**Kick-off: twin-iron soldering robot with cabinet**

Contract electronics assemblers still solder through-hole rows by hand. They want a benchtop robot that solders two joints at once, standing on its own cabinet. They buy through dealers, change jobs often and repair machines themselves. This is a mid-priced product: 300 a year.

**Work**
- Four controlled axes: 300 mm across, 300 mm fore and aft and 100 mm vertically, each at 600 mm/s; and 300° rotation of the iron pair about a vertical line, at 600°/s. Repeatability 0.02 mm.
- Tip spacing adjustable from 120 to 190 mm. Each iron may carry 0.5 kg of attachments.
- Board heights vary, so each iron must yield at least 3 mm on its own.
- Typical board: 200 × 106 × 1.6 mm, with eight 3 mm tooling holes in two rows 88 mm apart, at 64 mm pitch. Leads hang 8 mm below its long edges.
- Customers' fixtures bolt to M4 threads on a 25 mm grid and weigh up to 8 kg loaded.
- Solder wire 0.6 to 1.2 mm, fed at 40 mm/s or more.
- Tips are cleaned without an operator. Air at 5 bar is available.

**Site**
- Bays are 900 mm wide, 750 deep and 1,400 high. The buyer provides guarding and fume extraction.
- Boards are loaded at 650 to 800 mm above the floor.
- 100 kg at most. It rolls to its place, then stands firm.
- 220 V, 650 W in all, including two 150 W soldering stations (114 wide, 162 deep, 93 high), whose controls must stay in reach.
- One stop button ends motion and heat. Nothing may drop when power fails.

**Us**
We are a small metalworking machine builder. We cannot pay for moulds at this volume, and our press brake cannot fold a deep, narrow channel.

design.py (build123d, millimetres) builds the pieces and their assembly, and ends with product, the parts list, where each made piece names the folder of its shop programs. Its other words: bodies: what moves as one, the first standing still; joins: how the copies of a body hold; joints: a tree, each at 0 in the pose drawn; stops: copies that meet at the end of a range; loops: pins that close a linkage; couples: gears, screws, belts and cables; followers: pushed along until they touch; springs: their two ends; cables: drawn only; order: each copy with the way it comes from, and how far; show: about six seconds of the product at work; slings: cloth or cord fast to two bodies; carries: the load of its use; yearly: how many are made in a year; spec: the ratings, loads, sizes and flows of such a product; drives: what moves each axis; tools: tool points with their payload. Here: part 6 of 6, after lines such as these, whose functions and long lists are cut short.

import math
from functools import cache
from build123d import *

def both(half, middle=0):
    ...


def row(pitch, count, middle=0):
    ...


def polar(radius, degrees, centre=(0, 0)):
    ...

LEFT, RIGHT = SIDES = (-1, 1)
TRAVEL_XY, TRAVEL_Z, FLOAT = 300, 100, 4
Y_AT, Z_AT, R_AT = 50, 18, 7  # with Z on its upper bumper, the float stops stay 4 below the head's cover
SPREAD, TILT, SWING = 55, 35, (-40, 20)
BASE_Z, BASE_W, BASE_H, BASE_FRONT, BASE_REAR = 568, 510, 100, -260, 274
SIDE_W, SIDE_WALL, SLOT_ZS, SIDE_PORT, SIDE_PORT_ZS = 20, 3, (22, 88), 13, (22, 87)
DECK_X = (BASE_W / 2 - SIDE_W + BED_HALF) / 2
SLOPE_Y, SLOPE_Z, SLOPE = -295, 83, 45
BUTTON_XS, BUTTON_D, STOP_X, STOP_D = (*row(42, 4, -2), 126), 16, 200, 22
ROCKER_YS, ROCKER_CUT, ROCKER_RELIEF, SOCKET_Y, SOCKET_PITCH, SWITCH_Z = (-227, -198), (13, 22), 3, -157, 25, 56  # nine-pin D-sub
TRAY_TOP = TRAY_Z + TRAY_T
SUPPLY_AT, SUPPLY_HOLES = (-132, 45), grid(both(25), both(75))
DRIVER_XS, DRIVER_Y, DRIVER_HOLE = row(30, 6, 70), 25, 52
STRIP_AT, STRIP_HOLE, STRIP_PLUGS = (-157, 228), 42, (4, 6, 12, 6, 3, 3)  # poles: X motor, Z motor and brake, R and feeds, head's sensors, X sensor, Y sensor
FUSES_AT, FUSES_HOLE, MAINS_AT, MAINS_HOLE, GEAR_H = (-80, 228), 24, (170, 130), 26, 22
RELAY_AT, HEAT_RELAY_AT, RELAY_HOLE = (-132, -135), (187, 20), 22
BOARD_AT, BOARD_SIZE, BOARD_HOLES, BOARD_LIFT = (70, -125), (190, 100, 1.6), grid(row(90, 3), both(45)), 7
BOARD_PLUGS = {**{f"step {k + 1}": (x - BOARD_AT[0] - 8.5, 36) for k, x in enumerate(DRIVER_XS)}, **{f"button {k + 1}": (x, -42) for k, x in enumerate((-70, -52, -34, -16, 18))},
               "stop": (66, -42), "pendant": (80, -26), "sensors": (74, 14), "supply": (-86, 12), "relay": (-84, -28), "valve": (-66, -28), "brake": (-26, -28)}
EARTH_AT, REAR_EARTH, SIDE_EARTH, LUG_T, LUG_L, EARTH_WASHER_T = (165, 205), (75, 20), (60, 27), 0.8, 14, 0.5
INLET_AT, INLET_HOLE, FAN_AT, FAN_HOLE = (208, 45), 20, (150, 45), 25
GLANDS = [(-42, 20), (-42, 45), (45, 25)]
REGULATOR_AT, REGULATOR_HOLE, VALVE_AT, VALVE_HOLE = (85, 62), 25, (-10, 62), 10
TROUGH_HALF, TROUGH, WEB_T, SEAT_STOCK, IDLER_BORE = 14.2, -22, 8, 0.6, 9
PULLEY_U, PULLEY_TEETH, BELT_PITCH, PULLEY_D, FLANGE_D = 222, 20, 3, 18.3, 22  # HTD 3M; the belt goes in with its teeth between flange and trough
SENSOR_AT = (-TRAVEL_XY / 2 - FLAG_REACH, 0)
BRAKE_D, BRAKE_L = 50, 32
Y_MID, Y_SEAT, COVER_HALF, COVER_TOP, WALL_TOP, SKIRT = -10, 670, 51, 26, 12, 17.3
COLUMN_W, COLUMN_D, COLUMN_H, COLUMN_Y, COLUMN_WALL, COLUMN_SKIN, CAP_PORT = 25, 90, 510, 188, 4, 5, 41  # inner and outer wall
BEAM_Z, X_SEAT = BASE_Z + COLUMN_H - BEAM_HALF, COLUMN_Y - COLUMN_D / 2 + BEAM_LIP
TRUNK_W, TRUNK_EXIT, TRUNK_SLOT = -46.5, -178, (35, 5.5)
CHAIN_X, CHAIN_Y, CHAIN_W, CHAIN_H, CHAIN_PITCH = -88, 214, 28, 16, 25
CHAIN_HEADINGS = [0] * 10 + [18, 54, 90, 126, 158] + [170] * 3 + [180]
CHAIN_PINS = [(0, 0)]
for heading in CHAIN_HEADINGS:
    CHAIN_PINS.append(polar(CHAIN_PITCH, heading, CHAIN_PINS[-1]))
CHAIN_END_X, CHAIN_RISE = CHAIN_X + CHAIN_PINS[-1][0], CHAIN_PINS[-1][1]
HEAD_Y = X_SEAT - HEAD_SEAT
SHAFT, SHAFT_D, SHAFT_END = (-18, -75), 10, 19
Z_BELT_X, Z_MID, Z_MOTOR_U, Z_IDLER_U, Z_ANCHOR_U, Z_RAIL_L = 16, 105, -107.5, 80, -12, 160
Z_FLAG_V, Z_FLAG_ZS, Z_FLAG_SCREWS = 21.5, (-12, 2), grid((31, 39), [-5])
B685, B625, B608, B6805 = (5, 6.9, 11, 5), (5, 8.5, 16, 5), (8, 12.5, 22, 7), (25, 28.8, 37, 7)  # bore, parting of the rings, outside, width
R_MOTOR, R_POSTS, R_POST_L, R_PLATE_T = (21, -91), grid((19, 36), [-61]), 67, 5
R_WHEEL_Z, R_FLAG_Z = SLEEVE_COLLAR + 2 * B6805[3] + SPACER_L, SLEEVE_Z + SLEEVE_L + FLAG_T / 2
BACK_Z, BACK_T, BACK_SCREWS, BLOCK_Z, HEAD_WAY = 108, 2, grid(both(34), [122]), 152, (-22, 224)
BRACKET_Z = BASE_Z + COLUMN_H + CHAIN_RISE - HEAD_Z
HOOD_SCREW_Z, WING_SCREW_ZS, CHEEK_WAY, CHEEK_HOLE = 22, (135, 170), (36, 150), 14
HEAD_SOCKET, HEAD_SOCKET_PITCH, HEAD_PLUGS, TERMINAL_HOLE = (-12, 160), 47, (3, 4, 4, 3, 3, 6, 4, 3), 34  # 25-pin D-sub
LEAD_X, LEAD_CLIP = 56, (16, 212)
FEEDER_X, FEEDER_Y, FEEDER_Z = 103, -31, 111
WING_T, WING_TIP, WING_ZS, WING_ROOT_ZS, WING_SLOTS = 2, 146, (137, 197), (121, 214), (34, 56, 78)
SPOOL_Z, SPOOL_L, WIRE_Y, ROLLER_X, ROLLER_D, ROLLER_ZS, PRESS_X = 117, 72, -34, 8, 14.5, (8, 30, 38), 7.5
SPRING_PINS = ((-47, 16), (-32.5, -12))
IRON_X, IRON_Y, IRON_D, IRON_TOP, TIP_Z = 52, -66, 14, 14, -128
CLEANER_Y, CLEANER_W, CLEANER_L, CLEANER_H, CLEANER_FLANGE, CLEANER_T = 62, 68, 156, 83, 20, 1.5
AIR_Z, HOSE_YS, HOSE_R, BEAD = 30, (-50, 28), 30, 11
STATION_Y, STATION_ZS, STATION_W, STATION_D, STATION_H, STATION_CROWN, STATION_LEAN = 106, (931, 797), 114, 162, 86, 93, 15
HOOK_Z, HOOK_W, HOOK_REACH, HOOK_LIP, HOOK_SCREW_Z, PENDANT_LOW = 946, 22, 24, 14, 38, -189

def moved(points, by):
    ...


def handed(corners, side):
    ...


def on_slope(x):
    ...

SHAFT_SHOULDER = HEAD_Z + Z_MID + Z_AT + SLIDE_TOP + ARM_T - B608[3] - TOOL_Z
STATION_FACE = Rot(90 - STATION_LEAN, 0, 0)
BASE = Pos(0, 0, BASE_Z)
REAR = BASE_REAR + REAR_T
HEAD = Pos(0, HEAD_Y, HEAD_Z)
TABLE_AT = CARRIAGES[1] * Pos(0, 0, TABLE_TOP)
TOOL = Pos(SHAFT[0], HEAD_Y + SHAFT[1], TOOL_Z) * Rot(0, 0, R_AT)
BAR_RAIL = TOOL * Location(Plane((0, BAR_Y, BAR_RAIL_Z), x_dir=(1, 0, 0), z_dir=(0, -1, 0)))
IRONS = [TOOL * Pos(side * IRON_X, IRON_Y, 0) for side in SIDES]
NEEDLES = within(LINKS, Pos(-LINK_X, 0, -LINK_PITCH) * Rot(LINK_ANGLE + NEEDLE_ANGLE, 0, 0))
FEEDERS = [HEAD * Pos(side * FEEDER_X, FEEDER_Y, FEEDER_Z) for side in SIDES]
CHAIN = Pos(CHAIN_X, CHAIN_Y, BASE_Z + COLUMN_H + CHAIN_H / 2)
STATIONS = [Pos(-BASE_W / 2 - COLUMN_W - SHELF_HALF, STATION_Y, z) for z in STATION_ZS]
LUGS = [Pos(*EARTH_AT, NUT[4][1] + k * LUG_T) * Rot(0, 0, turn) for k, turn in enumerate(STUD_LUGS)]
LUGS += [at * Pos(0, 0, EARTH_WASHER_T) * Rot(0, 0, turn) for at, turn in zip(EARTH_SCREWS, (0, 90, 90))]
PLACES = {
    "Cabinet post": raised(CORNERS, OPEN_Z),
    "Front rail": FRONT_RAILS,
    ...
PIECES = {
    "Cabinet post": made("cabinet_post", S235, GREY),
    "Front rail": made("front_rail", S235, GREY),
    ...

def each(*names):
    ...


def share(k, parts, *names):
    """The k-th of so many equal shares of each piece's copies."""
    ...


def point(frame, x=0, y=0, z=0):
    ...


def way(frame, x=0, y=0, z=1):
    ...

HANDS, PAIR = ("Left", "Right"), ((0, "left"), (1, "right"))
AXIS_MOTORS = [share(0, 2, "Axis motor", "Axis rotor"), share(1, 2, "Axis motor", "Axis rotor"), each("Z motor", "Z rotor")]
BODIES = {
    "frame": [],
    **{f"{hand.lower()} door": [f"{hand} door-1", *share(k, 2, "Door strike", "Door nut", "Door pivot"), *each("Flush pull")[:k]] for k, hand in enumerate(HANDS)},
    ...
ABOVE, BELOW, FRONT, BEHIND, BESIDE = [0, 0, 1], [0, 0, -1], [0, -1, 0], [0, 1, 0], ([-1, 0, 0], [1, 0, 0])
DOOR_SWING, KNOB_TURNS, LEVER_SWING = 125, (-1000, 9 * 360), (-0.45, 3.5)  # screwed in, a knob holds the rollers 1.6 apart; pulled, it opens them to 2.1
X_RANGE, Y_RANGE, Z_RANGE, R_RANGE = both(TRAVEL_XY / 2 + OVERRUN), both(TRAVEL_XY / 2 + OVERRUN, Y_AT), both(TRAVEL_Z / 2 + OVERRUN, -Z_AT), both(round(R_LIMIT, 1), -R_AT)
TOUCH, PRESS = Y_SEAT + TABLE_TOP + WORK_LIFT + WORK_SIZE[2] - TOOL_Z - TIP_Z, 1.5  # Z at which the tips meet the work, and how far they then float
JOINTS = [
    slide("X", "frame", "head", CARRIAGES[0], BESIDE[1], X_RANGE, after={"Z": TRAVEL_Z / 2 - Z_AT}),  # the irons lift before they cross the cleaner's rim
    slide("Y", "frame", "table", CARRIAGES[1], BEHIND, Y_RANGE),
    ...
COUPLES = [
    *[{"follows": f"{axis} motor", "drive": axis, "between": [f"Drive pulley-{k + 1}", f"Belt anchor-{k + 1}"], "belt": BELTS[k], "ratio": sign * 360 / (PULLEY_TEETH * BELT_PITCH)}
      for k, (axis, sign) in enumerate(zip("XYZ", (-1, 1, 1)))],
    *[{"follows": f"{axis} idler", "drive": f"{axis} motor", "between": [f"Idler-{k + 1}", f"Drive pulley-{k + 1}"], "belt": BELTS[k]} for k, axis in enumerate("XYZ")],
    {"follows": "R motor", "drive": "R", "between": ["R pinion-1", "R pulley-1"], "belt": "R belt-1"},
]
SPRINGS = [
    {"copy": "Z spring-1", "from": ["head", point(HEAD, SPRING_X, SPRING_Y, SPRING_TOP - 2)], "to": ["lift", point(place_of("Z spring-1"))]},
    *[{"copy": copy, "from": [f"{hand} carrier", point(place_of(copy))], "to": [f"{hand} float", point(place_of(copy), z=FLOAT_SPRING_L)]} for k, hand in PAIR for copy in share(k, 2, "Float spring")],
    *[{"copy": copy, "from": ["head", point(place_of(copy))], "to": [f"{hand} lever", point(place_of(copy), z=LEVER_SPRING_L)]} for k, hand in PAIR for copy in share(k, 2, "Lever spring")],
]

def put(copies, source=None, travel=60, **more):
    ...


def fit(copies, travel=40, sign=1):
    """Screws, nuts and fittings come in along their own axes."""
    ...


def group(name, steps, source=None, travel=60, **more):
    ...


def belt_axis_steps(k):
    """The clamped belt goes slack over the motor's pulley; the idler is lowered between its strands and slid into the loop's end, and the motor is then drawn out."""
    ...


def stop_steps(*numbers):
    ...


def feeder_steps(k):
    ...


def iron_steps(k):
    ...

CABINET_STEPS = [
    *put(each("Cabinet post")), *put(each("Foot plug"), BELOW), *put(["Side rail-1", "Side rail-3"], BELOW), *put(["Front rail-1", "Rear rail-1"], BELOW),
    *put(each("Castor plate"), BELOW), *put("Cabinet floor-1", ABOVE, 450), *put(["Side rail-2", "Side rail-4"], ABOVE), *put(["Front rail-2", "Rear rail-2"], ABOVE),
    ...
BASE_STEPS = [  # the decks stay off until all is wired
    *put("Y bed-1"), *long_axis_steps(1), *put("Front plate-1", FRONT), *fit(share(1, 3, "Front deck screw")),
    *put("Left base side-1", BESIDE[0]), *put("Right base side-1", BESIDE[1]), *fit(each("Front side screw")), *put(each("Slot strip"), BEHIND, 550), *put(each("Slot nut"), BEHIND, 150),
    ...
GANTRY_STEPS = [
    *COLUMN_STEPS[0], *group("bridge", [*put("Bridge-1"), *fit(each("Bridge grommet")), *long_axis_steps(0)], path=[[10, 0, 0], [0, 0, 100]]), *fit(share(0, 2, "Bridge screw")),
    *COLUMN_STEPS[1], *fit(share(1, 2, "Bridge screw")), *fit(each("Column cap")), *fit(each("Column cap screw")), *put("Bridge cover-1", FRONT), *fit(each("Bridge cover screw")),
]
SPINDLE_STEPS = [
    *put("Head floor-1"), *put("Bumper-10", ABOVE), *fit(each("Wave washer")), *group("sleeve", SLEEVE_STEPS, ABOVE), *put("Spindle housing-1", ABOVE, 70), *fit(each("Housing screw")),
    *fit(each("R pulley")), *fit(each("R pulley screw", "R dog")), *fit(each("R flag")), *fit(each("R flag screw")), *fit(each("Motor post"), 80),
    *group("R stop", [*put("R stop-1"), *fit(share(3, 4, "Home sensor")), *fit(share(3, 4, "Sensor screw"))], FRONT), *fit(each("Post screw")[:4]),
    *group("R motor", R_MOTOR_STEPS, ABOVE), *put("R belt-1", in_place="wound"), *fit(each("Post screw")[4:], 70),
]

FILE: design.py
HEAD_STEPS = [
    *put("Head plate-1"), *put(each("Dowel")[:2], FRONT), *put(each("Dowel")[2:], BEHIND), *fit(each("Z rail")), *fit(each("Z rail screw")), *put("Z block-1", ABOVE, 160), *belt_axis_steps(2), *stop_steps(8),
    *put("Z carriage-1", FRONT), *fit(each("Z block screw") + share(2, 3, "Anchor screw")), *put("Z flag-1", FRONT), *fit(each("Flag screw")),
    *group("spring post", [*put("Upper spring screw-1"), *fit(each("Upper spring nut"), sign=-1)], FRONT),
    *fit(each("Spring spacer")), *put("Z spring-1", BESIDE[0]), *fit(each("Lower spring screw"), 60),
    *group("spindle", SPINDLE_STEPS, FRONT), *fit(each("Head floor screw"), 80),
    *group("lift arm", [*put("Lift arm-1"), *put(each("Lift inner ring", "Lift outer ring"), ABOVE), *fit(each("Bearing keeper")), *fit(each("Keeper screw"))], ABOVE, 110),
    *fit(each("Lift arm screw"), 110), *put("Spline shaft-1", BELOW, 190), *fit(each("Shaft shim"), 100), *fit(each("Shaft nut"), 100),
    *fit(each("Head terminals"), 70), *fit(each("Terminal screw"), 70),
]
BACK_STEPS = [  # once the feeders are plugged in
    *group("head back", [*put("Head back-1"), *fit(each("Back nut", "Socket nut"), 80), *fit(each("Head socket")), *fit(each("Jack post"))], BEHIND, 100), *fit(each("Head back screw"), 100),
    *group("chain bracket", [*put("Chain bracket-1"), *fit(each("Chain nut"))], BEHIND), *fit(each("Chain bracket screw")),
]
TOOL_STEPS = [
    *put("Tool hub-1"), *put("Crossbar-1", way(BAR_RAIL)), *fit(each("Crossbar screw")), *fit(each("Crossbar rail")), *fit(each("Crossbar rail screw")),
    *put("Carrier block-1", way(TOOL, -1, 0, 0), 100), *put("Carrier block-2", way(TOOL, 1, 0, 0), 100),
    *[step for k in range(2) for step in group(f"{HANDS[k]} carrier", [*put(share(k, 2, "Iron carrier")), *fit(share(k, 2, "Lower spring pin"))], way(BAR_RAIL))], *fit(each("Carrier screw")),
    *put(each("Bar end"), ABOVE), *fit(each("Bar end screw")), *put(each("Collar"), ABOVE), *put("Lock rod-1", way(TOOL, 1, 0, 0), 200), *fit(each("Lock rod screw", "Collar screw")),
    *fit(each("Float rail")), *fit(each("Float rail screw")), *put(each("Float block"), BELOW),
    *[step for k in range(2) for step in group(f"{HANDS[k]} float", [*put(share(k, 2, "Float plate")), *fit(share(k, 2, "Upper spring pin"))], way(BAR_RAIL))],
    *fit(each("Float plate screw")),
    *[step for k in range(2) for step in group(f"{HANDS[k]} float stop", [*put(share(k, 2, "Float stop")), *put(share(k, 2, "Float stop nut"), BELOW)], ABOVE)],
    *put(each("Float spring"), way(TOOL, 0, SPRING_PINS[1][1] - SPRING_PINS[0][1], SPRING_PINS[0][0] - SPRING_PINS[1][0])), *iron_steps(0), *iron_steps(1), *fit(each("Tilt washer"), 80), *fit(each("Tilt screw"), 80),
]
PANEL_STEPS = [
    *put("Front panel-1"), *fit(each("Push button")), *put(each("Stop switch", "Stop mushroom"), way(on_slope(0))), *fit(each("Button nut", "Stop nut"), 70, -1),
]
CLEANER_STEPS = [
    *put("Cleaner hood-1"), *put("Cleaner tray-1", BESIDE[0], 80), *put("Cleaner wall-1", BESIDE[1]),
    *group("manifold", [*put("Air manifold-1"), *fit(each("Manifold plug"))], path=[[0, 20, 0], [0, 0, 80]]), *fit(each("Air fitting")),
    *[step for k in range(2) for step in put(share(k, 2, "Hose root", "Jointed hose", "Hose nozzle"), path=[[-9, 0, 0], [0, 0, 90]])],
]
ORDER = [
    *CABINET_STEPS, *group("base", BASE_STEPS, ABOVE), *put(each("Robot screw"), path=[[0, 0, -80], [0, 500, 0]]),  # through the cabinet's open back, under its rear rail
    *put("Rear panel-1", BEHIND), *fit(each("Rear panel screw")), *GANTRY_STEPS,
    *group("head", HEAD_STEPS, path=[[0, -15, 0], [0, 0, 240]]), *fit(each("Head screw"), 130),
    *put("Head flank-1", BESIDE[0]), *put("Head flank-2", BESIDE[1]), *fit(each("Cheek grommet", "Lead clip")),
    *put("Left wing-1", BESIDE[0]), *put("Right wing-1", BESIDE[1]), *fit(each("Wing screw"), 120), *feeder_steps(0), *feeder_steps(1), *fit(each("Feeder mount screw"), 150), *BACK_STEPS,
    *group("head cover", [*put("Head cover-1"), *put(each("Head cheek"), BEHIND), *put("Head lid-1", ABOVE)], FRONT, 200), *fit(each("Head cover screw")),
    *put("Drag chain-1", BEHIND), *fit(each("Chain screw")), *fit(each("Head plug")), *fit(each("Head plug screw")),
    *group("tool", TOOL_STEPS, BELOW, 50), *fit(each("Hub pinch screw", "Hub set screw")),
    *put(each("Station shelf"), BESIDE[0]), *fit(each("Shelf washer"), 140), *fit(each("Shelf screw"), 140),
    *[step for k in range(2) for step in put(share(k, 2, "Station case", "Station bezel", "Station panel", "Station display", "Station key", "Station switch", "Station plug"),
                                            path=[[0, 0, 10], [-140, 0, 0]])],
    *put(["Left deck-1", "Right deck-1"], path=[[0, 0, 20], [0, -560, 0]]), *fit([screw for k in (0, 2) for screw in share(k, 3, "Front deck screw", "Rear deck screw")], 80),
    *put("Hatch-1", BEHIND), *fit(each("Hatch screw"), 60), *put("Y cover-1", ABOVE, 20), *put("Y end plate-1", BEHIND), *put("Y end plate-2", FRONT), *fit(each("Y cover screw", "Y end screw")),
    *group("front panel", PANEL_STEPS, FRONT), *put("Panel cap-1", BESIDE[0]), *put("Panel cap-2", BESIDE[1]), *fit(each("Panel screw", "Panel cap screw")),
    *put(each("Table riser"), FRONT, 320), *put("Table-1", FRONT, 360), *fit(each("Table screw"), 25),
    *group("fixture", [*put("Fixture plate-1"), *fit(each("Fixture post"), 20)], FRONT, 330), *fit(each("Fixture screw"), 20), *put("Work panel-1", path=[[0, 0, 12], [0, -330, 0]]),
    *group("cleaner", CLEANER_STEPS, ABOVE), *fit(each("Cleaner screw"), 130), *group("dross cup", [*put("Dross cup-1"), *put("Cup end-1", FRONT), *put("Cup end-2", BEHIND)], ABOVE, 100),
    *put("Pendant hook-1", BESIDE[1]), *fit(each("Hook screw")),
    *put(each("Pendant back", "Pendant front", "Pendant screen", "Pendant keypad"), path=[[0, 0, HOOK_LIP - 1], [60, 0, 0]]), *fit(each("Pendant plug")), *fit(each("Pendant plug screw"), 60),
]


# Cables and tubes
def leg(body, frame, corners, radius):
    """Points along straight runs through the corners, with a bend of this radius at each; with no radius, a free curve through them."""
    points = [Vector(c) for c in corners]
    runs = [(b - a).normalized() for a, b in zip(points, points[1:])]
    marks = [(points[0], runs[0])]
    for p, a, b in zip(points[1:], runs, runs[1:]):
        lead = radius * math.tan(math.radians(a.get_angle(b)) / 2)
        marks += [(p - a * lead, a), (p + b * lead, b)] if lead > 0.5 else [] if radius else [(p, a + b)]
    marks.append((points[-1], runs[-1]))
    return [[body, point(frame, *p), way(frame, *run)] for k, (p, run) in enumerate(marks) if k == 0 or (p - marks[k - 1][0]).length > 0.3]


def cable(d, finish, *legs):
    return {"d": d, "finish": finish, "through": [mark for body, frame, corners, *radius in legs for mark in leg(body, frame, corners, radius[0] if radius else 3.2 * d)]}


def in_base(d, finish, *corners):
    return cable(d, finish, ("frame", BASE, corners))


def wire_pair(d, *corners):
    """A red and a black wire side by side in the base."""
    return [in_base(d, finish, *[(x + s, y, z + s * (0 < k < len(corners) - 1)) for k, (x, y, z) in enumerate(corners)]) for s, finish in zip(both(0.6 * d), (PLUS, MINUS))]


def in_head(d, finish, *corners):
    return cable(d, finish, ("head", HEAD, corners))


def in_chain(across, inward):
    headings = [(a + b) / 2 for a, b in zip(CHAIN_HEADINGS[:1] + CHAIN_HEADINGS, CHAIN_HEADINGS + CHAIN_HEADINGS[-1:])]
    pins = [(x, across, z) for x, z in [polar(inward, heading + 90, pin) for pin, heading in zip(CHAIN_PINS, headings)]]
    return ("frame", CHAIN, pins[:2]), ("head", CHAIN, pins[9:], 30)


def plug_xs(middle, half, plugs):
    return [middle + (half - 5) * ((2 * sum(plugs[:k]) + poles) / sum(plugs) - 1) for k, poles in enumerate(plugs)]


def to_board(plug, z):
    x, y = moved([BOARD_PLUGS[plug]], BOARD_AT)[0]
    return (x, y, z), (x, y, TRAY_TOP + BOARD_LIFT + BOARD_SIZE[2])


def to_strip(plug, z):
    return (STRIP_XS[plug], STRIP_AT[1], z), (STRIP_XS[plug], STRIP_AT[1], TRAY_TOP + GEAR_H)


def to_header(x, lane, z):
    """Along a lane behind the drivers, over the supply and down to the terminal strip's fixed side."""
    return (x, lane, z), (x, 165, z), (x, 205, TRAY_TOP + 7), (x, STRIP_AT[1] - 10, TRAY_TOP + 7)


def to_terminals(plug, y, z=BLOCK_Z):
    return (TERMINAL_XS[plug], y, z), (TERMINAL_XS[plug], GEAR_H, z)


def trunk(d, finish, corners, across, inward, entry):
    """From the terminal strip up the left column, through the bridge and the chain, to the head's plug."""
    y, z = CHAIN_OUT + across, CHAIN_LEVEL - inward
    drop = [(CHAIN_END_X - 1, y, z), (50 + inward / 2, y, z), (24 + inward / 2, *entry), (HEAD_SOCKET[0] + 20.3, *entry)]
    return cable(d, finish, ("frame", BASE, corners, max(3.2 * d, 19.5)), *in_chain(across, inward), ("head", HEAD, drop))


def to_supply(x, z):
    return (x, SUPPLY_AT[1] + 101, z), (x, SUPPLY_AT[1] + 101, TRAY_TOP + 18)


def to_relay(dx, dy, z, at=RELAY_AT):
    return (at[0] + dx, at[1] + dy, z), (at[0] + dx, at[1] + dy, TRAY_TOP + 36)


def from_lug(k, reach=10):
    return [point(LUGS[k], LUG_L + run, 0, 1.8) for run in (0, reach)]


def from_panel(x, depth, z):
    return point(on_slope(x), z=-depth), (x, SLOPE_Y + SLOPE_Z - z, z), (x, BASE_FRONT + 25, z)


SHEATH, SIGNAL, PLUS, MINUS, EARTH, TUBING = "black rubber", "grey plastic", "red plastic", "black plastic", "green plastic", "#efedf2 plastic"
DUCT_Y, DUCT_Z, COLUMN_X = X_SEAT - TRUNK_W, BEAM_Z - BASE_Z, -(BASE_W + COLUMN_W) / 2
CHAIN_OUT, CHAIN_LEVEL = CHAIN_Y - HEAD_Y, BRACKET_Z + CHAIN_H / 2
STRIP_XS, TERMINAL_XS, MAINS_XS = plug_xs(STRIP_AT[0], STRIP_HOLE, STRIP_PLUGS), plug_xs(0, TERMINAL_HOLE, HEAD_PLUGS), row(14, 3, MAINS_AT[0])
FREE, LEAD_LOOPS = 0, ([(8, 112, 50), (-12, 96, 20), (-42, 66, 22), (-40, 26, 42)], [(45, 85, 62), (76, 55, 32), (80, 12, 26), (55, -12, 36)])
SERVICE_LOOP = [(LEAD_X, LEAD_CLIP[0], 241), (LEAD_X, LEAD_CLIP[0], 195), (108, 14, 156), (108, 14, 133), (LEAD_X, 16, 112), (60, -16, 100), (62, -20, 10)]  # slack for R and Z below the clip; behind the feeder
TUBE_BOW = [(0, WIRE_Y, -28), (0, WIRE_Y, -68), (0, -8, -100)]  # each tube bows back under the bridge, with slack for R and Z at every setting of its iron
TUBE_LOOPS = ([(-22, 136, 78), (-38, 118, 32), (-70, 76, 14), (-86, 40, 24), (-70, 10, 44), (-35, -14, 38), (-6, -52, 2)],
              [(70, 120, 70), (68, 120, 14), (76, 86, -14), (88, 46, -14), (92, 16, 4), (72, -6, 22), (38, -28, 18), (9, -54, -8)])
CABLES = [
    # Mains: inlet to power switch, on to the supply and the heat switch, and through the heat relay and the mains block to both stations
    in_base(5, SHEATH, (INLET_AT[0], REAR - 40, 50), (INLET_AT[0], 220, 50), (222, 180, 72), (222, -130, 72), (190, -180, 72), (190, ROCKER_YS[0], 61), (237, ROCKER_YS[0], 61)),
    in_base(5, SHEATH, (237, ROCKER_YS[0], 51), (170, ROCKER_YS[0], 51), (120, -205, 51), (-200, -205, 61), (-200, 80, 61), *to_supply(-86, 61)),
    in_base(3, SHEATH, (237, ROCKER_YS[0] + 3, SWITCH_Z), (220, ROCKER_YS[0] + 3, SWITCH_Z), (220, ROCKER_YS[1] - 3, SWITCH_Z), (237, ROCKER_YS[1] - 3, SWITCH_Z)),
    in_base(5, SHEATH, (237, ROCKER_YS[1] + 2, 51), (210, ROCKER_YS[1] + 2, 51), (210, -60, 51), (195, -20, 66), *to_relay(8, 16, 66, HEAT_RELAY_AT)),
    in_base(5, SHEATH, *to_relay(-8, 16, 66, HEAT_RELAY_AT)[::-1], (*MAINS_AT, 66), (*MAINS_AT, TRAY_TOP + GEAR_H)),
    *[in_base(6, SHEATH, (MAINS_XS[k], MAINS_AT[1] + 10, 26), (MAINS_XS[k], 170, 26), (90 + 10 * k, 250, 36 + 9 * k), (20, 250, 36 + 9 * k), (x, 250, z), (x, 335 + 12 * k, z), (x, 335 + 12 * k, -19),
              (behind, 292 + 6 * k, -19), (behind, 238, -19), (behind, 238, level), (behind, 305, level), (-320, 305, level), (-320, STATION_Y + STATION_D, level))
      for k, ((x, z), behind, level) in enumerate(zip(GLANDS, (-265, -273), [shelf - BASE_Z + 25 for shelf in STATION_ZS]))],
    # Earth: inlet to the floor's stud; from there to the supply, the rear plate, the left side and the mains block, which serves the stations and the right side
    in_base(2.5, EARTH, *from_lug(0), (*from_lug(0)[1][:2], 36), (INLET_AT[0], 226, 36), (INLET_AT[0], REAR - 40, 36)),
    in_base(2.5, EARTH, *from_lug(1), (100, 176, 6), (-25, 176, 6), (-38, 176, 42), (-97, 176, 42), *to_supply(-97, 42)),
    in_base(2.5, EARTH, *from_lug(2), (103, 243, 16), *from_lug(5, 14)[::-1]),
    in_base(2.5, EARTH, *from_lug(3), (MAINS_XS[2], 166, 24), (MAINS_XS[2], MAINS_AT[1] + 10, 24)),
    in_base(2.5, EARTH, *from_lug(4), (140, 170, 4), (-222, 170, 4), *from_lug(7, 30)[::-1]),
    in_base(2.5, EARTH, *from_lug(6, 26), (MAINS_XS[2], 100, 24), (MAINS_XS[2], MAINS_AT[1] - 10, 24)),
    # 24 V: supply to board and stop relay, relay to the fuse block, and from there to each driver; the relays' coils
    *wire_pair(2, *to_supply(-118, 67)[::-1], *to_board("supply", 67)),
    in_base(3.6, PLUS, *to_supply(-128, 68)[::-1], *to_relay(-8, 16, 68)),
    in_base(3.6, PLUS, *to_relay(8, 16, 76)[::-1], (FUSES_AT[0] + 8, FUSES_AT[1] - 6, 76), (FUSES_AT[0] + 8, FUSES_AT[1] - 6, TRAY_TOP + GEAR_H)),
    in_base(3.6, MINUS, *to_supply(-109, 50)[::-1], (FUSES_AT[0] - 8, FUSES_AT[1] - 6, 50), (FUSES_AT[0] - 8, FUSES_AT[1] - 6, TRAY_TOP + GEAR_H)),
    *wire_pair(1.6, *to_relay(0, -18, 60)[::-1], *to_board("relay", 60)),
    *wire_pair(1.6, *to_relay(0, -8, 56)[::-1], (-100, -130, 56), (-55, -45, 38), (165, -45, 38), (180, -20, 56), *to_relay(-7, -16, 56, HEAT_RELAY_AT)),
    *[wire for k, (x, fuse) in enumerate(zip(DRIVER_XS, row(6, len(DRIVER_XS), FUSES_AT[0])))
      for wire in wire_pair(2, (x - 8.5, DRIVER_Y + 54, 30), (x - 8.5, 90 + 6 * k, 30), (5.5 * k - 70, 90 + 6 * k, 30), (5.5 * k - 70, 165, 30), (fuse, 205, 20), (fuse, FUSES_AT[1] - 10, 20))],
    # Step and direction to each driver; Y's phases go straight to its motor, the others to the strip
    *[in_base(3, SIGNAL, (x - 8.5, DRIVER_Y - 54, 44), *to_board(f"step {k + 1}", 44)) for k, x in enumerate(DRIVER_XS)],
    *[in_base(4, SHEATH, (x - 8.5, DRIVER_Y + 54, 54), (x - 8.5, 96 + 6 * k, 54), *to_header(pole, 96 + 6 * k, 54))
      for k, (x, pole) in enumerate(zip(DRIVER_XS[:1] + DRIVER_XS[2:], (STRIP_XS[0], STRIP_XS[1] - 3, *row(8, 3, STRIP_XS[2]))))],
    in_base(4, SHEATH, *[(DRIVER_XS[1] - 8.5, y, z) for y, z in ((DRIVER_Y + 54, 46), (140, 46), (165, 24), (Y_MID + PULLEY_U - 28.2, 24))]),
    # Buttons, stop, pendant socket, sensors, brake, fan and air valve
    *[wire for k, x in enumerate(BUTTON_XS) for wire in wire_pair(1.6, *from_panel(x, 26, 47), *to_board(f"button {k + 1}", 40))],
    *wire_pair(1.6, *from_panel(STOP_X, 38, 42), *to_board("stop", 40)),
    in_base(3, SIGNAL, (BASE_W / 2 - SIDE_W - 2, SOCKET_Y, SWITCH_Z), (200, SOCKET_Y, SWITCH_Z), *to_board("pendant", SWITCH_Z)),
    in_base(4, SIGNAL, *to_board("sensors", 58)[::-1], (-26, -70, 58), (-26, 60, 47), (-26, 132, 47), *to_header(STRIP_XS[3], 132, 47)),
    *wire_pair(1.6, *to_board("brake", 52)[::-1], (-34, -135, 52), (-34, 60, 46), (-34, 126, 46), *to_header(STRIP_XS[1] + 4, 126, 46)),
    *wire_pair(1.6, (STRIP_XS[4], STRIP_AT[1] + 10, 17), (STRIP_XS[4], 250, 17), (-90, 250, 8), (FAN_AT[0] - 27, 250, 8), (FAN_AT[0] - 27, 250, 27), (FAN_AT[0] - 27, BASE_REAR - 15, 27)),
    *wire_pair(1.6, *to_board("valve", 70)[::-1], (GLANDS[2][0], 180, 70), (GLANDS[2][0], 230, GLANDS[2][1]), (GLANDS[2][0], REAR + 42, GLANDS[2][1]),
               (VALVE_AT[0], REAR + 42, GLANDS[2][1]), (VALVE_AT[0], REAR + 22, GLANDS[2][1])),
    # Y's home sensor; X's motor and home sensor
    in_base(2, SIGNAL, (0, Y_MID - SENSOR_AT[0], Y_SEAT - BASE_Z + TROUGH), (0, Y_MID - SENSOR_AT[0], 60), (-50, Y_MID - SENSOR_AT[0], 60), *to_strip(5, 60)),
    in_base(4, SHEATH, (28.2 - PULLEY_U, DUCT_Y + 2, DUCT_Z), (-174, DUCT_Y + 2, DUCT_Z), (-174, DUCT_Y - 3.2, DUCT_Z - 35.5), (COLUMN_X + 2.5, DUCT_Y - 3.2, DUCT_Z - 35.5),
            (COLUMN_X + 2.5, COLUMN_Y + 2.5, 62), (-225, COLUMN_Y + 2.5, 62), *to_strip(0, 68)),
    in_base(2, SIGNAL, (SENSOR_AT[0], X_SEAT - TROUGH, DUCT_Z), (SENSOR_AT[0], DUCT_Y - 4, DUCT_Z), (SENSOR_AT[0], DUCT_Y - 4, DUCT_Z - 30.5), (COLUMN_X + 3, DUCT_Y - 3.2, DUCT_Z - 30.5),
            (COLUMN_X + 6, DUCT_Y - 20, DUCT_Z - 30.5), (COLUMN_X + 6, COLUMN_Y - 4, 61), (-175, COLUMN_Y - 4, 61), *to_strip(4, 61)),
    # The trunk's three chain cables: Z motor and brake, under the X motor; R and feed motors, and the sensors, over it
    trunk(6, SHEATH, [*to_strip(1, 58)[::-1], (-215, COLUMN_Y + 6.5, 54), (COLUMN_X - 4, COLUMN_Y + 6.5, 54), (COLUMN_X - 4, DUCT_Y + 2.3, 380), (COLUMN_X - 4, DUCT_Y + 2.3, DUCT_Z - 35),
                      (-150, DUCT_Y + 2.3, DUCT_Z - 35), (-174, DUCT_Y, COLUMN_H - 21), (-149, DUCT_Y, COLUMN_H + 5.4), (-115, CHAIN_Y - 7.6, COLUMN_H + 5.4)], -7.6, -2.6, (79, 163.5)),
    trunk(7.5, SHEATH, [*to_strip(2, 64)[::-1], (-200, COLUMN_Y, 49.5), (COLUMN_X - 3.5, COLUMN_Y, 49.5), (COLUMN_X - 3.5, DUCT_Y - 6, 425), (COLUMN_X - 3.5, DUCT_Y + 0.9, 465),
                        (COLUMN_X - 3.5, DUCT_Y + 0.9, DUCT_Z + 34.7), (-205, DUCT_Y + 0.9, DUCT_Z + 34.7), (-170, DUCT_Y + 0.9, COLUMN_H + 18), (-135, CHAIN_Y, COLUMN_H + 18),
                        (-105, CHAIN_Y, COLUMN_H + 8), (-96, CHAIN_Y, COLUMN_H + 8)], 0, 0, (88, 160)),
    trunk(4.5, SHEATH, [*to_strip(3, 56)[::-1], (-190, COLUMN_Y - 6.5, 54), (COLUMN_X - 3.5, COLUMN_Y - 6.5, 54), (COLUMN_X - 3.5, DUCT_Y - 13, 425), (COLUMN_X + 0.8, DUCT_Y - 3.2, 470),
                        (COLUMN_X + 0.8, DUCT_Y - 3.2, DUCT_Z + 30.5), (-200, DUCT_Y - 3.2, DUCT_Z + 30.5), (-186, DUCT_Y - 1.5, DUCT_Z + 30.5), (-155, DUCT_Y - 1.5, COLUMN_H + 11.2),
                        (-130, CHAIN_Y - 7.6, COLUMN_H + 11.2), (-100, CHAIN_Y - 7.6, COLUMN_H + 11.2)], -7.6, 3.2, (79, 156.5)),
    # In the head: the socket's cores, Z motor and brake, R motor, both home sensors, feed motors and wire detectors
    in_head(6.5, SIGNAL, *[(HEAD_SOCKET[0], y, z) for y, z in ((56, HEAD_SOCKET[1] - 5.4), (56, 120), (7, 120), (7, BLOCK_Z - 10))]),
    in_head(4, SHEATH, (22, 46, Z_MID - Z_MOTOR_U - 28.2), *to_terminals(5, 46, BLOCK_Z - 3)),
    in_head(3, SHEATH, (Z_BELT_X, 58.5, Z_MID - Z_MOTOR_U - BRAKE_D / 2), (Z_BELT_X, 58.5, 176), (6, 48, 176), (6, 34, 174), *to_terminals(5, 34, BLOCK_Z + 4)),
    in_head(3, SHEATH, (*R_MOTOR, 130), (*R_MOTOR, 228), (-20, -45, 226), (-20, 36, 226), (-18, 36, 180), *to_terminals(2, 36)),
    in_head(2, SIGNAL, (SHAFT[0], -107, R_FLAG_Z + 6.7), (SHAFT[0], -107, 232), (-25, -45, 225), (-25, 30, 225), (-22, 30, 178), (TERMINAL_XS[3], 30, 167), *to_terminals(3, 30)),
    in_head(2, SIGNAL, *[(Z_BELT_X + Z_FLAG_V, y, z) for y, z in ((-9.5, 167), (-9.5, 175), (-36, 175), (-36, 221))], (HEAD_WAY[0], -36, 221), (HEAD_WAY[0], 42, 221), (-20, 42, 178),
            (TERMINAL_XS[4], 42, 167), *to_terminals(4, 42)),
    *[in_head(3, SHEATH, *to_terminals(plug, CHEEK_WAY[0], BLOCK_Z - 5)[::-1], (side * 75, CHEEK_WAY[0], CHEEK_WAY[1] - 3), (side * 95, CHEEK_WAY[0], FEEDER_Z + 10),
              (side * 95, FEEDER_Y + 34, FEEDER_Z + 10)) for side, plug in zip(SIDES, (1, 6))],
    *[in_head(2, SIGNAL, *to_terminals(plug, CHEEK_WAY[0], BLOCK_Z + 1)[::-1], (side * 70, CHEEK_WAY[0], CHEEK_WAY[1] + 3), (side * FEEDER_X, CHEEK_WAY[0], FEEDER_Z + WING_SLOTS[1]),
              (side * FEEDER_X, FEEDER_Y + WIRE_Y + 6, FEEDER_Z + WING_SLOTS[1] - 1)) for side, plug in zip(SIDES, (0, 7))],
    # Iron leads: from each station's front, behind the column, through the chain, and in a free loop to the iron
    *[cable(4.5, SHEATH, ("frame", STATIONS[k], [point(STATION_FACE, 33, 23, 45), point(STATION_FACE, 33, 23, 74), *detour, (-66, 40, between), (45, 185, between), (110, 165 + 7 * k, between + 50),
                                                 (175, 140 + 7 * k, 165 + 128 * k), *[(x, CHAIN_Y - STATION_Y + 7.5, 157.6 + 128.8 * k) for x in (215, 240)]], 17),
            *in_chain(7.5, -2.6 * side), ("head", HEAD, [*turn, *handed(SERVICE_LOOP, side)], 15),
            (f"{HANDS[k].lower()} iron", IRONS[k], [*LEAD_LOOPS[k], (side * 14, 4, 48), (0, 0, 28), (0, 0, IRON_TOP)], FREE))
      for k, (side, detour, between, turn) in enumerate((
          (LEFT, [(-72, -25, -12)], -22, [(x, CHAIN_OUT + y, CHAIN_LEVEL - 2.6) for x, y in ((62, 7.5), (55, 7.5), (38, 13), (-LEAD_X, 13))]),
          (RIGHT, [(-70, -40, 40), (-105, 5, 85)], 106, [(x, CHAIN_OUT + 7.5, z) for x, z in ((63, CHAIN_LEVEL + 2.6), (47, CHAIN_LEVEL + 2.6), (47, 241))] + [(LEAD_X, 60, 241)])))],
    # Wire tubes from the feeders to the needles
    *[cable(3, TUBING, ("head", FEEDERS[k], TUBE_BOW, 50),
            (f"{HANDS[k].lower()} iron", IRONS[k], [*TUBE_LOOPS[k], (0, -66, -45)], FREE),
            (f"{HANDS[k].lower()} iron", NEEDLES[k], [(0, 0, 22), (0, 0, 8)])) for k in range(2)],
    # Air: regulator to valve, and on round the left side to the cleaner
    in_base(4, TUBING, (REGULATOR_AT[0] - 30, REAR + 20, REGULATOR_AT[1]), (45, REAR + 20, REGULATOR_AT[1]), (27, REAR + 11, VALVE_AT[1] + 8), (VALVE_AT[0] + 27, REAR + 11, VALVE_AT[1] + 8)),
    cable(4, TUBING, ("frame", BASE, [(VALVE_AT[0] - 27, REAR + 11, VALVE_AT[1] + 8), (-47, REAR + 11, VALVE_AT[1] + 8), (-68, REAR + 11, 92), (-215, REAR + 11, 92),
                                      (-250, REAR + 11, 112), (-250, 132, 104), (-266, 105, 104), (-264, 85, 48),
                                      (-264, -30, 70), (-262, -85, 112), (-DECK_X, -70, BASE_H + AIR_Z), (-DECK_X, CLEANER_Y - CLEANER_L / 2 - 2, BASE_H + AIR_Z)], 20)),
    # The pendant's lead
    cable(4.5, "#ee8f2e plastic", ("frame", BASE, [(BASE_W / 2 + 54, SOCKET_Y, SWITCH_Z), (322, SOCKET_Y, SWITCH_Z - 2), (340, -160, 32), (347, -152, -23), (346, -115, -98),
                                                   (346, -82, -173), (346, -98, -278), (346, -60, -393), (346, -10, -435), (346, 45, -403), (346, 102, -313), (346, 158, -78), (345, 165, -8),
                                                   (300, COLUMN_Y, 112), (291, COLUMN_Y, HOOK_Z - BASE_Z + PENDANT_LOW - 24)], FREE)),
]

product = {
    "name": "Twin-iron benchtop soldering robot",
    "yearly": 300,
    "pieces": PIECES,
    "bodies": BODIES,
    "joins": [
        # The cabinet is MIG welded; the door strikes, the head cover, the cleaner and its cup are TIG welded and ground flush
        *[[f"{rail}-{n}", f"Cabinet post-{post}", "weld"] for rail, numbers, posts in (("Front rail", (1, 2), (1, 3)), ("Rear rail", (1, 2), (2, 4)), ("Side rail", (1, 2), (1, 2)), ("Side rail", (3, 4), (3, 4)))
          for n in numbers for post in posts],
        *[[f"Foot plug-{n}", f"Cabinet post-{n}", "weld"] for n in (1, 2, 3, 4)],
        *[[f"Castor plate-{n}", "Front rail-1" if n % 2 else "Rear rail-1", "weld"] for n in (1, 2, 3, 4)],
        *[["Cabinet floor-1", rail, "weld"] for rail in ("Front rail-1", "Rear rail-1", "Side rail-1", "Side rail-3")],
        *[["Cabinet top-1", rail, "weld"] for rail in ("Front rail-2", "Rear rail-2", "Side rail-2", "Side rail-4")],
        *[[f"Side panel-{(n + 1) // 2}", f"Cabinet post-{n}", "weld"] for n in (1, 2, 3, 4)],
        *[[seat, "Cabinet top-1", "weld"] for seat in each("Robot boss")],
        *[[cheek, other, "weld"] for cheek in each("Head cheek") for other in ("Head cover-1", "Head lid-1")], ["Head lid-1", "Head cover-1", "weld"],
        ["Cleaner tray-1", "Cleaner hood-1", "weld"], ["Cleaner wall-1", "Cleaner hood-1", "weld"], *[[end, "Dross cup-1", "weld"] for end in each("Cup end")],
        *[[bush, f"Front rail-{k // 2 + 1}", "press"] for k, bush in enumerate(each("Lower door bush", "Upper door bush"))],
        *[[f"Door strike-{k + 1}", f"{hand} door-1", "weld"] for k, hand in enumerate(HANDS)],
        *[[nut, f"{HANDS[k // 2]} door-1", "press"] for k, nut in enumerate(each("Door nut"))],
        ["Flush pull-1", "Right door-1", "snap"], *[[switch, "Right base side-1", "snap"] for switch in each("Rocker switch")],
        ["Sensor grommet-1", "Bridge-1", "press"], ["Sensor grommet-2", "Y bed-1", "press"],
        ["Trunk grommet-1", "Left base side-1", "press"], *[[f"Cheek grommet-{n}", f"Head flank-{n}", "press"] for n in (1, 2)],
        ["Bridge grommet-1", "Bridge-1", "press"], *[[piece, "Head back-1", "press"] for piece in each("Back nut", "Socket nut")],
        *[[nut, "Chain bracket-1", "press"] for nut in each("Chain nut")], *[[f"Lead clip-{n}", f"Head flank-{n}", "glue"] for n in (1, 2)],
        *[[post, "Base floor-1", "press"] for post in each("Tray standoff")], *[[post, "Tray-1", "press"] for post in each("Board standoff")],
        *[[ring, f"Idler-{k // 2 + 1}", "press"] for k, ring in enumerate(each("Idler outer ring"))],
        *[[ring, "Spline sleeve-1", "press"] for ring in each("Spindle inner ring")],
        *[[pin, "Head plate-1", "press"] for pin in each("Dowel")], *[[pin, f"{hand} column-1", "press"] for k, hand in enumerate(HANDS) for pin in share(k, 2, "Gantry dowel")],
        *[[pad, seat, "glue"] for pad, seat in zip(each("Bumper"), each("Stop block", "Head floor"))], ["Dross cup-1", "Left deck-1", "rests"],
        *[[f"Outlet guide-{n}", f"Feeder body-{n}", "press"] for n in (1, 2)],  # these and the round grommets also catch by a barb or lip
        *[[foot, "Cabinet top-1", "rests"] for foot in each("Rubber foot")],
        *[[f"Station case-{n}", f"Station shelf-{n}", "rests"] for n in (1, 2)],
        *[["Work panel-1", post, "rests"] for post in each("Fixture post")], ["Pendant back-1", "Pendant hook-1", "rests"],
    ],
    "joints": JOINTS,
    "loops": [{"between": ["tool", "lift"], "at": point(TOOL, z=SHAFT_SHOULDER + B608[3] / 2), "axis": ABOVE}],
    "couples": COUPLES,

    "stops": [
        *[{"joint": axis, "at": at, "between": [f"{axis} carriage-1", f"Bumper-{bumper}"]}
          for axis, ends, bumpers in (("X", X_RANGE, (1, 3)), ("Y", Y_RANGE, (7, 5)), ("Z", Z_RANGE, (10, 9))) for at, bumper in zip(ends, bumpers)],
        *[{"joint": "R", "at": at, "between": ["R dog-1", "R stop-1"]} for at in R_RANGE],
        *[{"joint": f"{hand} lever", "at": SIDES[k] * LEVER_SWING[0], "between": [f"Pressure outer ring-{k + 1}", f"Feed roller-{k + 1}"]} for k, hand in PAIR],
        *[{"joint": f"{hand.lower()} float", "at": 0, "between": [f"Float stop-{k + 1}", f"Iron carrier-{k + 1}"]} for k, hand in enumerate(HANDS)],
        *[{"joint": f"{hand.lower()} float", "at": FLOAT, "between": [f"Float block-{k + 1}", f"Iron carrier-{k + 1}"]} for k, hand in enumerate(HANDS)],
        *[{"joint": f"{hand} spread", "at": 0, "between": [f"Lower spring pin-{k + 2}", f"Lower spring pin-{3 - k}"]} for k, hand in PAIR],
        *[{"joint": f"{hand} spread", "at": SPREAD, "between": [f"Carrier block-{k + 1}", f"Bar end-{k + 1}"]} for k, hand in PAIR],
        *[{"joint": f"{hand} tilt", "at": at, "between": [f"{HANDS[k]} tilt bracket-1", f"Tilt screw-{3 * k + 1}"]} for k, hand in PAIR for at in both(TILT)],
        *[{"joint": f"{hand} swing", "at": at, "between": [f"Swing screw-{2 * k + 2}", f"{HANDS[k]} tilt bracket-1"]} for k, hand in PAIR for at in SWING],
        *[{"joint": f"{hand.lower()} door", "at": 0, "between": [f"{hand} door-1", "Door catch-1"]} for hand in HANDS],
    ],
    "followers": [{"joint": f"{hand} lever", "between": [f"Gap knob-{k + 1}", f"Feeder body-{k + 1}"], "toward": -SIDES[k]} for k, hand in PAIR],
    "springs": SPRINGS,
    "slings": [["Drag chain-1", "frame", "head"]],
    # 1.2 N m on a pitch radius of 9.55 mm holds 125 N at full current, and gives about half of that at rest, on half current, and at 600 rpm; Z's brake holds 73 N against 24 N of lift, tool and load
    "drives": [
        *[{"joint": axis, "by": AXIS_MOTORS[k], "rated": 60, "peak": 125, "speed": 600, "brake": axis == "Z"} for k, axis in enumerate("XYZ")],
        {"joint": "R", "by": ["R motor-1", "R rotor-1"], "rated": 0.8, "peak": 1.35, "speed": 600},
        *[{"joint": f"{hand.lower()} feed", "by": [f"Feed motor-{k + 1}", f"Feed rotor-{k + 1}"], "rated": 0.2, "peak": 0.3, "speed": 380} for k, hand in enumerate(HANDS)],
    ],
    "tools": [*[{"on": f"Iron tip-{k + 1}", "at": point(at, z=TIP_Z), "payload_kg": 0.5} for k, at in enumerate(IRONS)], {"on": "Table-1", "at": point(TABLE_AT), "payload_kg": 8}],
    "carries": [{"on": ["Table-1"], "newtons": 80}],
    # Rails: 220 V 3 A from the inlet (fused 6.3 A) through the power switch to the supply, and through the heat switch, the heat relay and the covered mains block to both stations (150 W each);
    #   24 V 14.6 A from the supply to the motion board (fused 1.5 A) and, through the stop relay (30 A) and the fuse block, to the six drivers (4 A each, 12.3 A in all if every motor had its full current);
    #   5 V 0.5 A and 3.3 V 0.3 A from the board's regulators for its logic and the pendant. The terminal strip carries nothing above 24 V.
    #   Earth goes to the base floor, rear plate, both sides, supply and stations, on bare seats; decks, Y bed and front plate are bonded by screws in bare threads and seats.
    # Motors: X, Y and Z (2.8 A) on drivers 1 to 3, R (1.5 A) on 4, the feeds (1.2 A) on 5 and 6; each driver gives 4 A and takes step and direction from J1 to J6.
    #   Y plugs into its driver and X into the strip; Z, R and the feeds hang on the trunk, the head's plug and the head's terminals.
    #   The trunk is three chain cables: 4 x 0.5 + 2 x 0.25 mm2 for Z and its brake, 12 x 0.25 for R and the feeds, 6 x 0.14 for the sensors.
    # Brake: Z's is released by the board's brake output (0.19 A), and holds without power. There are no encoders.
    # Sensors: four home sensors and two wire detectors reach the board's sensor plug over the strip (Z, R and the detectors by the trunk); five buttons have a plug each.
    # Plugs on the board: JST VH for the supply; XA with 2 pins for relays and brake, 3 for the valve and 4 for the stop; XH for the signals.
    # Stop: both contacts lie in series with the brake and both relays' coils, so a stop sets the brake and cuts the drivers and the irons' heat; the board reads that line.
    # Fan: the sensors' 24 V at the strip. Air valve: the board's valve output.
    # Irons: heater and thermocouple of each run in one lead from its station, through the drag chain.
    "cables": CABLES,
    "order": ORDER,
    "show": [
        {"move": {"X": -20, "Y": 90, "Z": 20, "R": -R_AT}, "seconds": 0.8},
        {"move": {"Z": TOUCH}, "seconds": 0.4},
        {"move": {"Z": TOUCH - PRESS, "left float": PRESS, "right float": PRESS}, "seconds": 0.1},
        {"move": {"left feed": 180, "right feed": -180}, "seconds": 0.5},
        {"move": {"Z": 0, "left float": 0, "right float": 0}, "seconds": 0.3},
        {"move": {"X": 45, "Y": 30}, "seconds": 0.5},
        {"move": {"Z": TOUCH}, "seconds": 0.3},
        {"move": {"Y": 70, "left feed": 540, "right feed": -540}, "seconds": 1},
        {"move": {"Z": TRAVEL_Z / 2 - Z_AT}, "seconds": 0.4},
        {"move": {"X": -100, "Y": -100, "R": -90 - R_AT}, "seconds": 1},
        {"move": {"Z": -16}, "seconds": 0.4},
        {"move": {"Z": TRAVEL_Z / 2 - Z_AT}, "seconds": 0.3},
        {"move": {"X": 100, "Y": 0, "R": 60}, "seconds": 1},
        {"move": {"X": 0, "Z": 0, "R": 0}, "seconds": 0.6},
    ],
    "spec": {"grams": 85000, "volts": 220, "watts": 650, "hot": {**dict.fromkeys(each("Iron tip"), 380), **dict.fromkeys(each("Iron heater"), 400), **dict.fromkeys(each("Iron handle"), 50)},
             "flows": [{"of": "air", "bar": 5, "in": point(PLACES["Air fitting"][0], z=-4), "out": point(root, z=-4), "bore": 2.5} for root in PLACES["Hose root"]]},
}
